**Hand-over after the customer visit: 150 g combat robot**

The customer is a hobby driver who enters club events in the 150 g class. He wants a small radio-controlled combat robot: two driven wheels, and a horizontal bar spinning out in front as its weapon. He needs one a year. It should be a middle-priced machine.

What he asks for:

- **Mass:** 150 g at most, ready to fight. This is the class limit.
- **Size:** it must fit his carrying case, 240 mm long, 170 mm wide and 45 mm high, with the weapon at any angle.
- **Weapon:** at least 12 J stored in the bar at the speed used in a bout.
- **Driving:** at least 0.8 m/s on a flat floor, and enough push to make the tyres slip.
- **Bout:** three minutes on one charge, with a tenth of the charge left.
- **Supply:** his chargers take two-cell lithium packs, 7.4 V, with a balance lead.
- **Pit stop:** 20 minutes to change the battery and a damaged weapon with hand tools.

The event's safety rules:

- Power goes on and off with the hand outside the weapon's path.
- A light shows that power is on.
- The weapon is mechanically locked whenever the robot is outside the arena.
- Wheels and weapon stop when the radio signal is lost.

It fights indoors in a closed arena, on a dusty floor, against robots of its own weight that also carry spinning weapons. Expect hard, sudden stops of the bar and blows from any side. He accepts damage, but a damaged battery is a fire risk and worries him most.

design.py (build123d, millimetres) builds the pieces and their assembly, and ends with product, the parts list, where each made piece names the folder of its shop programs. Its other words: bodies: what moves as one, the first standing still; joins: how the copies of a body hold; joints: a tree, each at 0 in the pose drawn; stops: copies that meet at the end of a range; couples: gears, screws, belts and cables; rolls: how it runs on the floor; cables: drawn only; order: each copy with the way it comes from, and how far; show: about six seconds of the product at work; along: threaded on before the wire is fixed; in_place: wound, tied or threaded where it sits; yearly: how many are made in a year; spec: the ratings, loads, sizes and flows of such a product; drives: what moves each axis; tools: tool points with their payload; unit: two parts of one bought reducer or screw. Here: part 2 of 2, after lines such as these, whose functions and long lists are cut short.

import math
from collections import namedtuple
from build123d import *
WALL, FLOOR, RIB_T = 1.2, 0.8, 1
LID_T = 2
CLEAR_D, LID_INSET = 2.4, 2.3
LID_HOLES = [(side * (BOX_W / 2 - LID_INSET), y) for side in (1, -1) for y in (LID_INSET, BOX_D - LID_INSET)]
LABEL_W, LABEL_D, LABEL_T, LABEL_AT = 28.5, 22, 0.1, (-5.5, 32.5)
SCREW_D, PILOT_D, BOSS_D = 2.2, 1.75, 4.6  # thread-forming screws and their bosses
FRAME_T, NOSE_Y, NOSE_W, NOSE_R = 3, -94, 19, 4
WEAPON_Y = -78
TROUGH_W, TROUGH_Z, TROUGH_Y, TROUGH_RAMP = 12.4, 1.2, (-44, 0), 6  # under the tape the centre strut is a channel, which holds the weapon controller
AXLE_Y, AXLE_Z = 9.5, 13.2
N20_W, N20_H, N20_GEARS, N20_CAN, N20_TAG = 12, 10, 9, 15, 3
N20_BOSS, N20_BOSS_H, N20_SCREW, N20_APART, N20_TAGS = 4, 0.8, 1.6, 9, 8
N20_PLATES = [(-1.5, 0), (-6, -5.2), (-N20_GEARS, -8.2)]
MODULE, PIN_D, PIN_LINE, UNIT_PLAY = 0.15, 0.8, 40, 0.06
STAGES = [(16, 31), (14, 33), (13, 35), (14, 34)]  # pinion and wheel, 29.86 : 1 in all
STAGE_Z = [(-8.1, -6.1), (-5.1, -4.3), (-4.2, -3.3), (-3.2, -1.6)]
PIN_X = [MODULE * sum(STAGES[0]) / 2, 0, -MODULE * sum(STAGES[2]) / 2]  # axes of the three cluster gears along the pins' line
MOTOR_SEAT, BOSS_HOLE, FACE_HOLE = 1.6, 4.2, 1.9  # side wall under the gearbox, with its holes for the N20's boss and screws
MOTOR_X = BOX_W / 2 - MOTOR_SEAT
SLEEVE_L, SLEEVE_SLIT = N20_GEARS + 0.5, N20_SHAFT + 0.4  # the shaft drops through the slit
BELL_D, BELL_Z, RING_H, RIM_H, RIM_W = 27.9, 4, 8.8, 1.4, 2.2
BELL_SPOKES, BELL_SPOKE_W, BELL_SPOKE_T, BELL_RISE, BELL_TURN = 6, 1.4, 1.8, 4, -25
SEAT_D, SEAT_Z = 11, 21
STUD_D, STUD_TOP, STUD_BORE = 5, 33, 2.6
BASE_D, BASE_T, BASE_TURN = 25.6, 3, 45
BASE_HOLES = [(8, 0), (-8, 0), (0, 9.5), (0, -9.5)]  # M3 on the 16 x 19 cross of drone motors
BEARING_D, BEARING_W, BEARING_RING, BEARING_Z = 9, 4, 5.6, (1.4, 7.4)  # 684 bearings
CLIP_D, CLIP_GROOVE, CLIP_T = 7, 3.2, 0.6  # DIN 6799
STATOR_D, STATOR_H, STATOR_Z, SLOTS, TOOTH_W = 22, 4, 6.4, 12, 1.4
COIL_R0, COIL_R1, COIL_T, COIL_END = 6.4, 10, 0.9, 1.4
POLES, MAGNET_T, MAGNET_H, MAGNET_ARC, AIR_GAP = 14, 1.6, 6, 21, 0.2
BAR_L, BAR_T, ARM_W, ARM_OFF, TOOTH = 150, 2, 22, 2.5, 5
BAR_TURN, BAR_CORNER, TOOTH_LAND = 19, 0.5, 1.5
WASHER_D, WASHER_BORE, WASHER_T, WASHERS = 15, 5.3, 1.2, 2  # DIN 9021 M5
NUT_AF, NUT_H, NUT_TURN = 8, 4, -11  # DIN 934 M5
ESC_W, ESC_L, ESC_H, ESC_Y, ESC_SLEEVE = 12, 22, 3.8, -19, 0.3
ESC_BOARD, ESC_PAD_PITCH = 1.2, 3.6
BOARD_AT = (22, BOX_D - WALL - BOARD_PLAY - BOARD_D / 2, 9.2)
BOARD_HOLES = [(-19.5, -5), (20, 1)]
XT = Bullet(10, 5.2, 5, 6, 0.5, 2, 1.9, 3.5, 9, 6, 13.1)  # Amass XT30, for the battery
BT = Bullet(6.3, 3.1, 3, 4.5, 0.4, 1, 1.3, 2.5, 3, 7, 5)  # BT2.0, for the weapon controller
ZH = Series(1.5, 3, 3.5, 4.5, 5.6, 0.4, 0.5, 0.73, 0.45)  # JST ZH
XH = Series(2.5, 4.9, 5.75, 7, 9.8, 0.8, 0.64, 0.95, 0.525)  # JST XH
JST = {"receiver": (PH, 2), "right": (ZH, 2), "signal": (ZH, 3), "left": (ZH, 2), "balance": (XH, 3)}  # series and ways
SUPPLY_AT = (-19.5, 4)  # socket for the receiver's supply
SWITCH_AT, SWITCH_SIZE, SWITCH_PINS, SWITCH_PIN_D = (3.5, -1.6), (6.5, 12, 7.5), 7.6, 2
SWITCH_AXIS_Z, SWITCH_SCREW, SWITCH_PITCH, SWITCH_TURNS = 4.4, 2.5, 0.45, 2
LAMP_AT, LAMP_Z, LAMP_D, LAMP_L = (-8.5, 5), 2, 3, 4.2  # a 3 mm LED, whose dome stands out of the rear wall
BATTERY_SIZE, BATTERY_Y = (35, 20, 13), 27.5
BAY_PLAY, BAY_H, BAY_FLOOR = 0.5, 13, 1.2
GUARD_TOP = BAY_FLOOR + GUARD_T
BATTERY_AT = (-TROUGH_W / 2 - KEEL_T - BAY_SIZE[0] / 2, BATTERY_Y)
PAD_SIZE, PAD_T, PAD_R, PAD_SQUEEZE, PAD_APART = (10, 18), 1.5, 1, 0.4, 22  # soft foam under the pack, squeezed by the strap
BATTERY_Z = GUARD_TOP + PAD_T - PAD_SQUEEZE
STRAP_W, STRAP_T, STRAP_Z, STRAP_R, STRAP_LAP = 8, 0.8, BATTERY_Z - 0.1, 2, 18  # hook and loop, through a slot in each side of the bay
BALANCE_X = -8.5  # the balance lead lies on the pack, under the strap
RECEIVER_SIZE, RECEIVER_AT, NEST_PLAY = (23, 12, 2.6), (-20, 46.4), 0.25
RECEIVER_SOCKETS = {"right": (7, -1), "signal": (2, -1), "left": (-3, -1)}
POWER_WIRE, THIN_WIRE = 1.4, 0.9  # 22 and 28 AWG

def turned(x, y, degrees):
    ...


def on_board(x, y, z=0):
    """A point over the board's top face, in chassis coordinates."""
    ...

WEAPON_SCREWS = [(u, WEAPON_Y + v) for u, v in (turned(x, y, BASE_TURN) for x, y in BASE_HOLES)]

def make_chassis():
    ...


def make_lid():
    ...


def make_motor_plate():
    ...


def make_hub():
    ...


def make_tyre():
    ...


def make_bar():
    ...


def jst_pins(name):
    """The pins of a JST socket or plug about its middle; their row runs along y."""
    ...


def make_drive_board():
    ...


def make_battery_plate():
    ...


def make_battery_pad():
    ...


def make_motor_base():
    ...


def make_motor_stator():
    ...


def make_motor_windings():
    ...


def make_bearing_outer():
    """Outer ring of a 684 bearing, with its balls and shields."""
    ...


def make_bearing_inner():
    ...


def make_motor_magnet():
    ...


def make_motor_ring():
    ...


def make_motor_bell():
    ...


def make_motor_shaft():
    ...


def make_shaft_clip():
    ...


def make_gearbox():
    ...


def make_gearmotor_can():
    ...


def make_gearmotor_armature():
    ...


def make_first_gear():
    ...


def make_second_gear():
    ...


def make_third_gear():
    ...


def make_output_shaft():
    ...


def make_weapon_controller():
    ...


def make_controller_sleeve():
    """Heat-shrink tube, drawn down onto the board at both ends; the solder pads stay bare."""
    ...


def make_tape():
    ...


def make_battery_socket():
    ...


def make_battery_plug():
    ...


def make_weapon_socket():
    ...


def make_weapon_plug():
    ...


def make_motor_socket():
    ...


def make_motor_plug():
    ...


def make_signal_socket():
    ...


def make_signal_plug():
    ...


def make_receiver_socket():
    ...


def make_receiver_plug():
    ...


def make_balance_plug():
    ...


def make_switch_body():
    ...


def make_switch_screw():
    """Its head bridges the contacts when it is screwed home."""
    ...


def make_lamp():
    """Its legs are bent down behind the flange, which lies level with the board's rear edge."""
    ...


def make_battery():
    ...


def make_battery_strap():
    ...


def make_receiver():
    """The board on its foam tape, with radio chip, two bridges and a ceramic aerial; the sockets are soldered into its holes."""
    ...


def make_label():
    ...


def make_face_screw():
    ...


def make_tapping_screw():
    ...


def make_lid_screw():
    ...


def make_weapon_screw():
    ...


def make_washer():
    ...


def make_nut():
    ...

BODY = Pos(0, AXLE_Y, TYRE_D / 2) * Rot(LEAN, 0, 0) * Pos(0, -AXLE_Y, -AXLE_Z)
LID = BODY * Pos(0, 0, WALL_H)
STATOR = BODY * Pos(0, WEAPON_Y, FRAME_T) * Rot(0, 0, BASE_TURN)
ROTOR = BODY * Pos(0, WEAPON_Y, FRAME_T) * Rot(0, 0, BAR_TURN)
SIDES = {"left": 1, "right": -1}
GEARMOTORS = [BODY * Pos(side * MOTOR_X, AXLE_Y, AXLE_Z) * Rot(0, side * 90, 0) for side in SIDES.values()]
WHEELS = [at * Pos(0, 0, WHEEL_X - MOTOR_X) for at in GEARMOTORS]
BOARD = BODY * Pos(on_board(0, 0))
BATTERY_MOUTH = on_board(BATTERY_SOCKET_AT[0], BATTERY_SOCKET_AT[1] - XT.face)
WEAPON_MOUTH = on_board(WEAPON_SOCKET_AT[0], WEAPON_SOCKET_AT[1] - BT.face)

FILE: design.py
RECEIVER_TOP, BATTERY_TOP = FLOOR + RECEIVER_SIZE[2], BATTERY_Z + BATTERY_SIZE[2]
SOCKETS = {"receiver": on_board(*SUPPLY_AT), **{name: (RECEIVER_AT[0] + x, RECEIVER_AT[1] + y, RECEIVER_TOP) for name, (x, y) in RECEIVER_SOCKETS.items()}}
PLUGGED = {name: BODY * Pos(at) for name, at in SOCKETS.items()}
BALANCE_BACK = (BATTERY_AT[0] + BALANCE_X, BATTERY_Y, BATTERY_TOP + XH.deep / 2 - XH.wall - XH.off)
SWITCH_HEAD = BOARD * Pos(SWITCH_AT[0], SWITCH_AT[1] + SWITCH_SIZE[1] / 2 + SWITCH_TURNS * SWITCH_PITCH, SWITCH_AXIS_Z) * Rot(-90, 0, 0)

if __name__ == "__main__":
    magnet, outer, inner = make_motor_magnet(), make_bearing_outer(), make_bearing_inner()
    gearbox, can, armature, shaft = make_gearbox(), make_gearmotor_can(), make_gearmotor_armature(), make_output_shaft()
    first, second, third = make_first_gear(), make_second_gear(), make_third_gear()
    hub, tyre, pad, washer = make_hub(), make_tyre(), make_battery_pad(), make_washer()
    motor_socket, motor_plug = make_motor_socket(), make_motor_plug()
    face_screw, tapping_screw = make_face_screw(), make_tapping_screw()
    lid_screw, weapon_screw = make_lid_screw(), make_weapon_screw()
    assembly = Compound(children=[
        BODY * make_chassis(),  # Chassis-1
        LID * make_lid(),  # Lid-1
        LID * Pos(*LABEL_AT, LID_T) * make_label(),  # Label-1
        *[LID * Pos(x, y, LID_T + SCREW_D - CLEAR_D / 2) * lid_screw for x, y in LID_HOLES[::3]],  # Lid screw
        *[at * gearbox for at in GEARMOTORS],  # Gearbox
        *[at * can for at in GEARMOTORS],  # Gearmotor can
        *[at * Rot(0, 0, PIN_LINE) * armature for at in GEARMOTORS],  # Gearmotor armature
        *[at * Rot(0, 0, PIN_LINE) * Pos(PIN_X[0], 0) * first for at in GEARMOTORS],  # First gear
        *[at * Rot(0, 0, PIN_LINE) * Pos(PIN_X[1], 0) * second for at in GEARMOTORS],  # Second gear
        *[at * Rot(0, 0, PIN_LINE) * Pos(PIN_X[2], 0) * third for at in GEARMOTORS],  # Third gear
        *[at * shaft for at in GEARMOTORS],  # Output shaft
        *[at * Pos(x, 0, MOTOR_SEAT) * face_screw for at in GEARMOTORS for x in (N20_APART / 2, -N20_APART / 2)],  # Face screw
        *[at * hub for at in WHEELS],  # Hub
        *[at * tyre for at in WHEELS],  # Tyre
        STATOR * make_motor_base(),  # Motor base-1
        STATOR * Pos(0, 0, STATOR_Z) * make_motor_stator(),  # Motor stator-1
        STATOR * Pos(0, 0, STATOR_Z) * make_motor_windings(),  # Motor windings-1
        *[STATOR * Pos(0, 0, z) * outer for z in BEARING_Z],  # Bearing outer ring
        *[ROTOR * Pos(0, 0, z) * inner for z in BEARING_Z],  # Bearing inner ring
        ROTOR * make_motor_shaft(),  # Motor shaft-1
        ROTOR * Pos(0, 0, BEARING_Z[0] - CLIP_T) * make_shaft_clip(),  # Shaft clip-1
        ROTOR * Rot(0, 0, BELL_TURN) * make_motor_bell(),  # Motor bell-1
        ROTOR * Pos(0, 0, BELL_Z) * make_motor_ring(),  # Motor ring-1
        *[ROTOR * Pos(0, 0, STATOR_Z + STATOR_H / 2) * Rot(0, 0, 360 * k / POLES) * magnet for k in range(POLES)],  # Motor magnet
        STATOR * Pos(0, 0, -FRAME_T) * make_motor_plate(),  # Motor plate-1
        *[BODY * Pos(x, y) * Rot(180, 0, 0) * weapon_screw for x, y in WEAPON_SCREWS],  # Weapon screw
        ROTOR * Pos(0, 0, SEAT_Z) * make_bar(),  # Bar-1
        *[ROTOR * Pos(0, 0, SEAT_Z + BAR_T + k * WASHER_T) * washer for k in range(WASHERS)],  # Washer
        ROTOR * Pos(0, 0, SEAT_Z + BAR_T + WASHERS * WASHER_T) * Rot(0, 0, NUT_TURN - BAR_TURN) * make_nut(),  # Nut-1
        BODY * Pos(0, ESC_Y, TROUGH_Z) * make_weapon_controller(),  # Weapon controller-1
        BODY * Pos(0, ESC_Y, TROUGH_Z) * make_controller_sleeve(),  # Controller sleeve-1
        BODY * make_tape(),  # Tape wrap-1
        BODY * Pos(BOARD_AT) * make_drive_board(),  # Drive board-1
        *[BOARD * Pos(x, y) * tapping_screw for x, y in BOARD_HOLES],  # Tapping screw
        BOARD * Pos(*SWITCH_AT) * make_switch_body(),  # Power switch-1
        SWITCH_HEAD * make_switch_screw(),  # Switch screw-1
        BOARD * Pos(*LAMP_AT) * make_lamp(),  # Lamp-1
        BODY * Pos(BATTERY_MOUTH) * Rot(0, 0, 90) * make_battery_socket(),  # Battery socket-1
        BODY * Pos(BATTERY_MOUTH) * Pos(0, 0, XT.high) * Rot(180, 0, 90) * make_battery_plug(),  # Battery plug-1
        BODY * Pos(WEAPON_MOUTH) * Rot(0, 0, 90) * make_weapon_socket(),  # Weapon socket-1
        BODY * Pos(WEAPON_MOUTH) * Pos(0, 0, BT.high) * Rot(180, 0, 90) * make_weapon_plug(),  # Weapon plug-1
        *[PLUGGED[side] * motor_socket for side in SIDES],  # Motor socket
        *[PLUGGED[side] * motor_plug for side in SIDES],  # Motor plug
        PLUGGED["signal"] * make_signal_socket(),  # Signal socket-1
        PLUGGED["signal"] * make_signal_plug(),  # Signal plug-1
        PLUGGED["receiver"] * make_receiver_socket(),  # Receiver socket-1
        PLUGGED["receiver"] * make_receiver_plug(),  # Receiver plug-1
        BODY * Pos(*RECEIVER_AT, FLOOR) * make_receiver(),  # Receiver-1
        BODY * Pos(*BATTERY_AT, BATTERY_Z) * make_battery(),  # Battery-1
        BODY * Pos(BALANCE_BACK) * Rot(0, 90, 180) * Pos(0, 0, -XH.plug_high) * make_balance_plug(),  # Balance plug-1
        BODY * Pos(*BATTERY_AT, STRAP_Z) * make_battery_strap(),  # Battery strap-1
        BODY * Pos(*BATTERY_AT, BAY_FLOOR) * make_battery_plate(),  # Battery plate-1
        *[BODY * Pos(BATTERY_AT[0] + side * PAD_APART / 2, BATTERY_Y, GUARD_TOP) * pad for side in (1, -1)],  # Battery pad
    ])


def spot(place, x=0, y=0, z=0):
    return [round(v, 3) for v in (place * Pos(x, y, z)).position]


def way(place, x, y, z):
    return [round(v, 5) for v in (place * Pos(x, y, z)).position - place.position]


def lead(d, colour, *corners):
    """A silicone wire through corners in chassis coordinates, each bent to 3.5 diameters."""
    points = [Vector(c) for c in corners]
    runs = [(b - a).normalized() for a, b in zip(points, points[1:])]
    through = [(points[0], runs[0])]
    for corner, before, after in zip(points[1:], runs, runs[1:]):
        back = 3.5 * d * math.tan(math.radians(before.get_angle(after)) / 2)
        through += [(corner - before * back, before), (corner + after * back, after)]
    through.append((points[-1], runs[-1]))
    return {"d": d, "finish": f"{colour} silicone", "through": [["chassis", spot(BODY, *p), way(BODY, *t)] for p, t in through]}


def into_plug(name, pin, height):
    """The last two corners of a wire that drops into a JST plug."""
    x, y, z = SOCKETS[name]
    y += jst_pins(name)[pin][1]
    return (x, y, height), (x, y, z + JST[name][0].plug_high)


def to_receiver(name, pin):
    """The corners of a wire that runs back along the floor beside the battery bay, and over into its plug on the receiver."""
    k = list(RECEIVER_SOCKETS).index(name)
    x, low = -TROUGH_W / 2 + (k + 0.7) * WIRE_PITCH, FLOOR + (1.5 if pin == 0 else 0.5) * WIRE_PITCH
    over, end = into_plug(name, pin, LOOP_Z + k * WIRE_PITCH)
    return (x, FLOOR_RUN_Y, low), (x, end[1], low), (x, *over[1:]), over, end


def cup(mouth, kind, side):
    """The end of a solder cup of the power plug at that mouth."""
    return mouth[0] + side * kind.pitch / 2, mouth[1] - kind.plug - kind.cup, mouth[2] + kind.high / 2


def copies(name, count):
    return [f"{name}-{k + 1}" for k in range(count)]


def thread(male, d, pitch, x, y, z0, z1):
    return {"male": male, "d": d, "pitch": pitch, "from": [x, y, z0], "to": [x, y, z1]}


def unit(bought, material, finish, grams, **more):
    return {"bought": bought, "material": material, "finish": finish, "grams": grams, **more}


PAD_Z, PAD_Y = TROUGH_Z + ESC_SLEEVE + ESC_BOARD, ESC_Y + ESC_L / 2 - 1.5
PHASE_Y, FEED_Z, SIGNAL_Z = 2 * ESC_Y - PAD_Y, PAD_Z + POWER_WIRE / 2, PAD_Z + THIN_WIRE / 2
COIL_Z, STRUT_Z, SILL_Z = FRAME_T + STATOR_Z - COIL_END, FRAME_T + POWER_WIRE / 2 + 0.05, FRAME_T + POWER_WIRE / 2 + 0.2
TAG_X, TAG_LOW, TAG_HIGH = MOTOR_X - N20_GEARS - N20_CAN - N20_TAG, AXLE_Z - N20_TAGS / 2, AXLE_Z + N20_TAGS / 2
WIRE_PITCH, FLOOR_RUN_Y, LOOP_Z, SUPPLY_Z = 1.2, 19, 12.4, 21.3
BATTERY_END, BATTERY_LEAD_Z, BALANCE_Z = BATTERY_AT[0] + BATTERY_SIZE[0] / 2, BAY_H + POWER_WIRE / 2 + 0.2, BATTERY_TOP + THIN_WIRE / 2
RECEIVER_PADS = (RECEIVER_AT[0] + RECEIVER_SIZE[0] / 2 - 2, RECEIVER_AT[1] + 2.9)
WEAPON_PLUS, WEAPON_MINUS = cup(WEAPON_MOUTH, BT, -1), cup(WEAPON_MOUTH, BT, 1)
BATTERY_PLUS, BATTERY_MINUS = cup(BATTERY_MOUTH, XT, 1), cup(BATTERY_MOUTH, XT, -1)

WEAPON_KV, WEAPON_AMPS, WHEEL_AMPS, VOLTS = 1560, 11, 0.6, 7.4  # amperes at the controller's limit, and of a stalled wheel motor
WEAPON_PEAK = 0.066  # N m, at that limit
OUTRUNNER = f"brushless outrunner motor 2204, {WEAPON_KV} KV, {WEAPON_AMPS} A, hollow M5 shaft"
GEARMOTOR = "micro metal gear motor N20 with 30:1 spur gearbox, 6 V, 500 rpm, 0.4 A"
CONTROLLER = f"brushless speed controller 20 A, 2 to 4 cells, AM32 firmware, with current limit set to {WEAPON_AMPS} A, low-voltage cut-off and failsafe"
RECEIVER = "radio receiver module 2.4 GHz for 150 g robots, 2 cells, with mixer, two 1.8 A brushed speed controllers, servo pulse output, low-voltage cut-off and failsafe"
SWITCH = "screw power switch 20 A for board mounting, 2 mm hex key"
STATOR_PARTS = ["Motor base-1", "Motor stator-1", "Motor windings-1", *copies("Bearing outer ring", 2)]
ROTOR_PARTS = ["Motor bell-1", "Motor ring-1", "Motor shaft-1", "Shaft clip-1", *copies("Motor magnet", POLES), *copies("Bearing inner ring", 2)]
TRAIN = ["Gearmotor armature", "First gear", "Second gear", "Third gear", "Output shaft"]
TRAIN_X = [0, *PIN_X]
ON_BOARD, ON_RECEIVER = [("Battery", 1), ("Weapon", 1), ("Receiver", 1)], [("Motor", 1), ("Motor", 2), ("Signal", 1)]  # pairs of socket and plug
NUMBERED = list(enumerate(SIDES, 1))
AHEAD, ACROSS, ABOVE, BELOW = way(BODY, 0, -1, 0), [1, 0, 0], way(BODY, 0, 0, 1), way(BODY, 0, 0, -1)


def train_joint(side, stage):
    return f"{side} {('armature', 'first gear', 'second gear', 'third gear', 'wheel')[stage]}"


product = {
    "name": "Mini Toombstone, 150 g horizontal spinner combat robot",
    "yearly": 1,
    "pieces": {
        "Chassis": {"folder": "chassis", "material": "PA12", "finish": "black plastic"},
        "Lid": {"folder": "lid", "material": "PA12", "finish": "black plastic"},
        "Motor plate": {"folder": "motor_plate", "material": "aluminium 6061-T6", "finish": "aluminium"},
        "Hub": {"folder": "hub", "material": "PA12", "finish": "black plastic"},
        "Tyre": {"folder": "tyre", "material": "silicone", "finish": "#415590 rubber"},
        "Bar": {"folder": "bar", "material": "titanium grade 5", "finish": "stainless steel"},
        "Drive board": {"folder": "drive_board", "material": "FR4", "finish": "green board"},
        "Battery plate": {"folder": "battery_plate", "material": "titanium grade 5", "finish": "stainless steel"},
        "Battery pad": {"folder": "battery_pad", "material": "foam", "finish": "grey foam"},
        "Motor base": unit(OUTRUNNER, "aluminium 7075", "black anodised", 2.9, threads=[thread(False, 3, 0.5, x, y, 0, BASE_T) for x, y in BASE_HOLES]),
        "Motor stator": unit(OUTRUNNER, "silicon steel", "blackened steel", 4.4),
        "Motor windings": unit(OUTRUNNER, "copper", "#47291a paint", 2.9),
        "Bearing outer ring": unit(OUTRUNNER, "bearing steel", "steel", 0.65),
        "Bearing inner ring": unit(OUTRUNNER, "bearing steel", "steel", 0.3),
        "Motor shaft": unit(OUTRUNNER, "titanium alloy", "steel", 1.9, threads=[thread(True, STUD_D, 0.8, 0, 0, SEAT_Z, STUD_TOP)]),
        "Shaft clip": unit(OUTRUNNER, "spring steel", "blackened steel", 0.1),
        "Motor bell": unit(OUTRUNNER, "aluminium 7075", "#46545a paint", 2.3),
        "Motor ring": unit(OUTRUNNER, "steel", "#34353a paint", 4.6),
        "Motor magnet": unit(OUTRUNNER, "neodymium", "nickel", 0.25),
        "Gearbox": unit(GEARMOTOR, "brass", "brass", 2.2, threads=[thread(False, N20_SCREW, 0.35, x, 0, 0, N20_PLATES[0][0]) for x in (N20_APART / 2, -N20_APART / 2)]),
        "Gearmotor can": unit(GEARMOTOR, "steel", "zinc steel", 4.2),
        "Gearmotor armature": unit(GEARMOTOR, "copper on silicon steel", "copper", 1.7),
        "First gear": unit(GEARMOTOR, "steel", "steel", 0.25),
        "Second gear": unit(GEARMOTOR, "steel", "steel", 0.12),
        "Third gear": unit(GEARMOTOR, "steel", "steel", 0.18),
        "Output shaft": unit(GEARMOTOR, "steel", "steel", 0.85),
        "Weapon controller": unit(CONTROLLER, "circuit board", "dark red plastic", 2.3),
        "Controller sleeve": unit(CONTROLLER, "polyolefin", "black plastic", 0.2),
        "Tape wrap": unit("PVC insulating tape 19 mm, black", "PVC", "#202226 plastic", 0.8),
        "Power switch": unit(SWITCH, "nylon and copper", "white plastic", 1.2, threads=[
            {"male": False, "d": SWITCH_SCREW, "pitch": SWITCH_PITCH, "from": [0, SWITCH_SIZE[1] / 2, SWITCH_AXIS_Z], "to": [0, -SWITCH_SIZE[1] / 2, SWITCH_AXIS_Z]}]),
        "Switch screw": unit(SWITCH, "steel", "nickel", 0.5, threads=[thread(True, SWITCH_SCREW, SWITCH_PITCH, 0, 0, 0, -8)]),
        "Battery socket": unit("board socket XT30PW-M, 15 A, 30 A peak", "nylon and brass", "yellow plastic", 1),
        "Battery plug": unit("cable plug XT30U-F, 15 A, 30 A peak", "nylon and brass", "yellow plastic", 0.8),
        "Weapon socket": unit("board socket BT2.0, angled, 9 A, 15 A peak", "nylon and brass", "white plastic", 0.25),
        "Weapon plug": unit("cable plug BT2.0, 9 A, 15 A peak", "nylon and brass", "white plastic", 0.25),
        "Motor socket": unit("board socket JST B2B-ZR, 2 pins, 1 A", "nylon", "white plastic", 0.06),
        "Motor plug": unit("cable plug JST ZHR-2, 1 A", "nylon", "white plastic", 0.05),
        "Signal socket": unit("board socket JST B3B-ZR, 3 pins, 1 A", "nylon", "white plastic", 0.08),
        "Signal plug": unit("cable plug JST ZHR-3, 1 A", "nylon", "white plastic", 0.07),
        "Receiver socket": unit("board socket JST B2B-PH-K, 2 pins, 2 A", "nylon", "white plastic", 0.12),
        "Receiver plug": unit("cable plug JST PHR-2, 2 A", "nylon", "white plastic", 0.1),
        "Receiver": unit(RECEIVER, "circuit board", "blue plastic", 2),
        "Lamp": unit("LED 3 mm, green, diffused, 2.1 V 20 mA, bent legs", "epoxy", "green plastic", 0.12),
        "Battery": unit("lithium polymer battery pack 2S, 7.4 V, 250 mAh, 45C, 90C burst", "foil pouch, lithium polymer", "silver foil", 14),
        "Battery strap": unit("hook-and-loop strap 8 x 100", "nylon fabric", "black fabric", 0.4),
        "Balance plug": unit("cable plug JST XHP-3, 3 A", "nylon", "white plastic", 0.2),
        "Label": unit("self-adhesive label 28.5 x 22", "paper", "white paint", 0.05),
        "Washer": unit("large washer DIN 9021 M5, 15 x 1.2", "mild steel", "zinc steel", 1.45),
        "Nut": unit("hexagon nut DIN 934 M5", "mild steel", "zinc steel", 1.1, threads=[thread(False, STUD_D, 0.8, 0, 0, 0, NUT_H)]),
        "Lid screw": {"bought": "WOOD 2.2x10", "finish": "zinc steel"},
        "Weapon screw": {"bought": "ISO7380 M3x6"},
        "Face screw": {"bought": "ISO7045 M1.6x3"},
        "Tapping screw": {"bought": "TAPPING 2.2x6.5"},
    },
    "bodies": {
        "chassis": ["Chassis-1"],
        "weapon": [*ROTOR_PARTS, "Bar-1", *copies("Washer", WASHERS), "Nut-1"],
        **{f"{side} wheel": [f"Output shaft-{n}", f"Hub-{n}", f"Tyre-{n}"] for n, side in NUMBERED},
        **{train_joint(side, k): [f"{TRAIN[k]}-{n}"] for n, side in NUMBERED for k in range(len(STAGES))},
        "switch screw": ["Switch screw-1"],
    },
    "joins": [
        *[[f"Tyre-{n}", f"Hub-{n}", "overmould"] for n, _ in NUMBERED],
        # The flat drives the wheel; a drop of toughened cyanoacrylate gel, put in the bore and not on the shaft, keeps it on
        *[[f"Hub-{n}", f"Output shaft-{n}", "glue"] for n, _ in NUMBERED],
        # These stick by their own adhesive, battery plate, receiver and controller by double-sided tape; the wound turns of tape are one piece
        *[[name, "Chassis-1", "glue"] for name in ("Battery plate-1", "Receiver-1", "Controller sleeve-1", "Tape wrap-1")],
        *[[name, "Battery plate-1", "glue"] for name in copies("Battery pad", 2)],
        ["Label-1", "Lid-1", "glue"],
        ["Controller sleeve-1", "Weapon controller-1", "crimp"],  # shrunk down onto the board all round
        ["Battery strap-1", "Chassis-1", "tie"], ["Battery strap-1", "Battery-1", "tie"], ["Balance plug-1", "Battery-1", "rests"],
        ["Power switch-1", "Drive board-1", "solder"], ["Lamp-1", "Drive board-1", "solder"],
        *[[f"{kind} socket-{n}", "Drive board-1", "solder"] for kind, n in ON_BOARD],
        *[[f"{kind} socket-{n}", "Receiver-1", "solder"] for kind, n in ON_RECEIVER],
        # Plugs are held by their sprung contacts and come out by hand
        *[[f"{kind} plug-{n}", f"{kind} socket-{n}", "press"] for kind, n in ON_BOARD + ON_RECEIVER],
    ],
    "joints": [
        {"name": "weapon", "type": "hinge", "on": "chassis", "moves": "weapon", "at": spot(ROTOR, z=STATOR_Z), "axis": ABOVE},
        *[{"name": f"{side} wheel", "type": "hinge", "on": "chassis", "moves": f"{side} wheel", "at": spot(GEARMOTORS[n - 1]), "axis": ACROSS} for n, side in NUMBERED],
        *[{"name": train_joint(side, k), "type": "hinge", "on": "chassis", "moves": train_joint(side, k), "axis": ACROSS,
           "at": spot(GEARMOTORS[n - 1], *turned(TRAIN_X[k], 0, PIN_LINE), STAGE_Z[k][0])} for n, side in NUMBERED for k in range(len(STAGES))],
        {"name": "power", "type": "screw", "on": "chassis", "moves": "switch screw", "at": spot(SWITCH_HEAD), "axis": AHEAD, "pitch": SWITCH_PITCH, "range": [0, 360 * SWITCH_TURNS]},
    ],
    "stops": [{"joint": "power", "at": 360 * SWITCH_TURNS, "between": ["Switch screw-1", "Power switch-1"]}],
    "couples": [{"follows": train_joint(side, k), "drive": train_joint(side, k + 1), "ratio": -STAGES[k][1] / STAGES[k][0],
                 "between": [f"{TRAIN[k]}-{n}", f"{TRAIN[k + 1]}-{n}"], "unit": True} for n, side in NUMBERED for k in reversed(range(len(STAGES)))],
    # Speeds are without load. At full throttle air drag holds the bar at 8,750 rpm and 19 J, with 0.026 N m and 4.6 A.
    # For a three-minute bout the throttle's end point is set to 85%: 7,800 rpm, 15 J and 3.2 A, which with the wheels takes three quarters of a charge.
    "drives": [
        {"joint": "weapon", "by": ["Motor stator-1", "Motor ring-1"], "rated": WEAPON_PEAK / 2, "peak": WEAPON_PEAK, "speed": round(6 * WEAPON_KV * VOLTS, -3), "brake": False},
        *[{"joint": f"{side} wheel", "by": [f"Gearmotor can-{n}", f"Gearmotor armature-{n}"], "rated": 0.006, "peak": 0.025, "speed": 3000, "brake": False} for n, side in NUMBERED],
    ],
    "tools": [{"on": "Bar-1", "at": spot(ROTOR, BAR_L / 2, ARM_W / 2, SEAT_Z + BAR_T / 2), "payload_kg": 0}],
    "rolls": {"along": [0, -1, 0], "wheels": [[f"{side} wheel", f"Tyre-{n}"] for n, side in NUMBERED]},
    # Rails
    #   BAT     7.4 V (8.4 V full), 5 A steady and 12.2 A peak, from a pack good for 11 A steady and 22 A in bursts: 22 AWG pair, XT30 at J1.
    #   ON      the same behind the power switch, which cuts every drive. It feeds the lamp through a 470 ohm resistor R1, so that no blown fuse darkens it.
    #   WEAPON  from ON through the 12 A fuse F1: BT2.0 at J2, 22 AWG pair, weapon controller.
    #   VSW     from ON through the 2 A fuse F2: by JST PH at J3 and a 28 AWG pair the receiver. A weapon fault leaves the wheels running.
    #   The pack has no cut-out, which would end a bout. Controller and receiver each stop their motors at 3 V a cell; the balance lead is for the charger.
    # Loads
    #   Weapon motor: the controller holds it to 11 A, also with the bar stopped; three 22 AWG phase leads; throttle from the receiver's pulse output by the signal pair.
    #   Wheel motors, 0.6 A each when stalled: one 1.8 A controller of the receiver each, by 28 AWG pairs.
    #   Receiver and controller work as sold. On loss of radio the receiver stops wheels and throttle; the controller stops without pulses, and arms only at zero throttle.
    #   There is no brake, encoder or fan, and no lead crosses a joint.
    "cables": [
        # Phase leads, from the windings along the strut to the weapon controller
        *[lead(POWER_WIRE, "black", (x, WEAPON_Y + 9, COIL_Z), (x, WEAPON_Y + 9.6, STRUT_Z), (x, -39, STRUT_Z), (pad, -32, FEED_Z), (pad, PHASE_Y, FEED_Z))
          for k in (-1, 0, 1) for x, pad in [(k * (POWER_WIRE + 0.2), k * ESC_PAD_PITCH)]],
        # Supply and throttle of the weapon controller, through the slot
        *[lead(POWER_WIRE, colour, (k * ESC_PAD_PITCH, PAD_Y, FEED_Z), (k * ESC_PAD_PITCH, -6, FEED_Z), (k, 0, SILL_Z), (k, 9.5 - k / 2, SILL_Z),
               (5, 14.8 - k, 8.6), (18, 17.5 - k, 8.6), (end[0], 17.5 - k, end[2]), end) for colour, k, end in (("dark red", -1, WEAPON_PLUS), ("black", 1, WEAPON_MINUS))],
        *[lead(THIN_WIRE, colour, (x, PAD_Y, SIGNAL_Z), (x, -7.5, SIGNAL_Z), (x, -2.5, 6), (x - 1.5, 7.5, 6), (x - 3.6, 12, 5 + x), *to_receiver("signal", pin))
          for colour, x, pin in (("brown", 0.55, 0), ("black", -0.55, 2))],
        # Battery leads, in a loop ahead of the plug, and balance leads
        *[lead(POWER_WIRE, colour, (BATTERY_END, 21 - k, BATTERY_LEAD_Z), (-3.5 - k / 2, 21 - k, BATTERY_LEAD_Z), (1 - k / 2, 16 - k, BATTERY_LEAD_Z), (end[0], 16 - k, end[2]), end)
          for colour, k, end in (("red", 1, BATTERY_PLUS), ("black", -1, BATTERY_MINUS))],
        *[lead(THIN_WIRE, colour, (BATTERY_END - 2, BATTERY_Y + v / 2, BALANCE_Z), (BATTERY_AT[0] - STRAP_W / 2 - 0.5, BATTERY_Y + v / 2, BALANCE_Z),
               (BALANCE_BACK[0] + 1.2, BATTERY_Y + v, BALANCE_BACK[2]), (BALANCE_BACK[0], BATTERY_Y + v, BALANCE_BACK[2]))
          for (_, v), colour in zip(jst_pins("balance"), ("black", "blue", "red"))],
        # Wheel motors
        lead(THIN_WIRE, "dark red", (TAG_X, AXLE_Y, TAG_HIGH), (16, AXLE_Y, TAG_HIGH), (2, 10, 11), (-2.6, 14, 8), *to_receiver("left", 0)),
        lead(THIN_WIRE, "black", (TAG_X, AXLE_Y, TAG_LOW), (16, AXLE_Y, TAG_LOW), (2, 9, 9), (-2.6, 12.8, 7), *to_receiver("left", 1)),
        lead(THIN_WIRE, "dark red", (-TAG_X, AXLE_Y, TAG_HIGH), (-16, AXLE_Y, TAG_HIGH), (-5.4, 12.5, 10), *to_receiver("right", 0)),
        lead(THIN_WIRE, "black", (-TAG_X, AXLE_Y, TAG_LOW), (-16, AXLE_Y, TAG_LOW), (-5.4, 11, 8.6), *to_receiver("right", 1)),
        # Supply of the receiver
        *[lead(THIN_WIRE, colour, (x, y + ZH.pitch * pin, RECEIVER_TOP), (x, y + ZH.pitch * pin, SUPPLY_Z), *into_plug("receiver", pin, SUPPLY_Z))
          for x, y in [RECEIVER_PADS] for pin, colour in enumerate(("black", "red"))],
    ],
    # The face screws, the weapon screws (0.4 N m) and the nut go in with removable threadlocker; drive and hits tend to tighten the nut.
    # Radio, motor directions, current limit and the stop on loss of signal are set and tried before the bar goes on.
    "order": [
        {"put": ["Chassis-1"]},
        *[step for n, side in NUMBERED for out in [SIDES[side]] for step in (
            {"put": [f"{name}-{n}" for name in ("Gearbox", "Gearmotor can", *TRAIN)], "path": [[-out * (SLEEVE_L + 1.5), 0, 0], way(BODY, 0, 0, 30)]},
            {"put": [f"Face screw-{2 * n - 1}", f"Face screw-{2 * n}"], "from": [out, 0, 0], "travel": 10},
            {"group": f"{side} wheel", "steps": [{"put": [f"Hub-{n}"]}, {"put": [f"Tyre-{n}"], "in_place": "poured"}]},
            {"put": [f"@{side} wheel"], "from": [out, 0, 0], "travel": 15})],
        {"put": STATOR_PARTS + ROTOR_PARTS, "from": ABOVE, "travel": 30},
        {"put": ["Motor plate-1"], "from": BELOW, "travel": 10},
        {"put": copies("Weapon screw", len(BASE_HOLES)), "from": BELOW, "travel": 10},
        {"group": "board", "steps": [
            {"put": ["Drive board-1"]},
            {"put": [f"{kind} socket-{n}" for kind, n in ON_BOARD] + ["Lamp-1"], "from": ABOVE, "travel": 10},
            {"put": ["Power switch-1", "Switch screw-1"], "from": ABOVE, "travel": 10}]},
        {"put": ["@board"], "path": [way(BODY, 0, -LAMP_L - 0.5, 0), way(BODY, 0, 0, 30)]},
        {"put": copies("Tapping screw", len(BOARD_HOLES)), "from": ABOVE, "travel": 30},
        {"group": "radio", "steps": [{"put": ["Receiver-1"]}, {"put": [f"{kind} socket-{n}" for kind, n in ON_RECEIVER], "from": ABOVE, "travel": 10}]},
        {"put": ["@radio"], "from": ABOVE, "travel": 30},
        {"put": ["Weapon controller-1", "Controller sleeve-1"], "from": ABOVE, "travel": 30},
        {"put": ["Weapon plug-1"], "path": [way(BODY, 0, -BT.nose - 1, 0), way(BODY, 0, 0, 30)]},
        {"put": ["Motor plug-1", "Motor plug-2", "Signal plug-1", "Receiver plug-1"], "from": ABOVE, "travel": 30},
        {"put": ["Tape wrap-1"], "in_place": "wound"},
        {"put": ["Battery plate-1"], "from": ABOVE, "travel": 30},
        {"put": copies("Battery pad", 2), "from": ABOVE, "travel": 30},
        {"put": ["Battery-1"], "from": ABOVE, "travel": 30},
        {"put": ["Balance plug-1"], "from": ABOVE, "travel": 30},
        {"put": ["Battery strap-1"], "in_place": "threaded"},
        {"put": ["Battery plug-1"], "path": [way(BODY, 0, -XT.nose - 1, 0), way(BODY, 0, 0, 30)]},
        {"group": "lid", "steps": [{"put": ["Lid-1"]}, {"put": ["Label-1"], "from": ABOVE, "travel": 5}]},
        {"put": ["@lid"], "from": ABOVE, "travel": 20},
        {"put": copies("Lid screw", 2), "from": ABOVE, "travel": 15},
        *[{"put": [name], "from": ABOVE, "travel": 15} for name in ("Bar-1", *copies("Washer", WASHERS), "Nut-1")],
    ],
    "show": [
        {"move": {"power": 360 * SWITCH_TURNS}, "seconds": 0.6},
        {"light": True, "seconds": 0.2},
        {"move": {"weapon": 720}, "seconds": 1},
        {"move": {"weapon": 2880, "roll": 160}, "seconds": 2, "steady": True},
        {"move": {"weapon": 4320, "roll": 40}, "seconds": 1.2, "steady": True},
        {"move": {"weapon": 5760, "roll": 200}, "seconds": 1.2, "steady": True},
    ],
    "spec": {"grams": 145, "volts": VOLTS, "loads": [{"joint": "weapon", "newton_metres": WEAPON_PEAK}]},
}
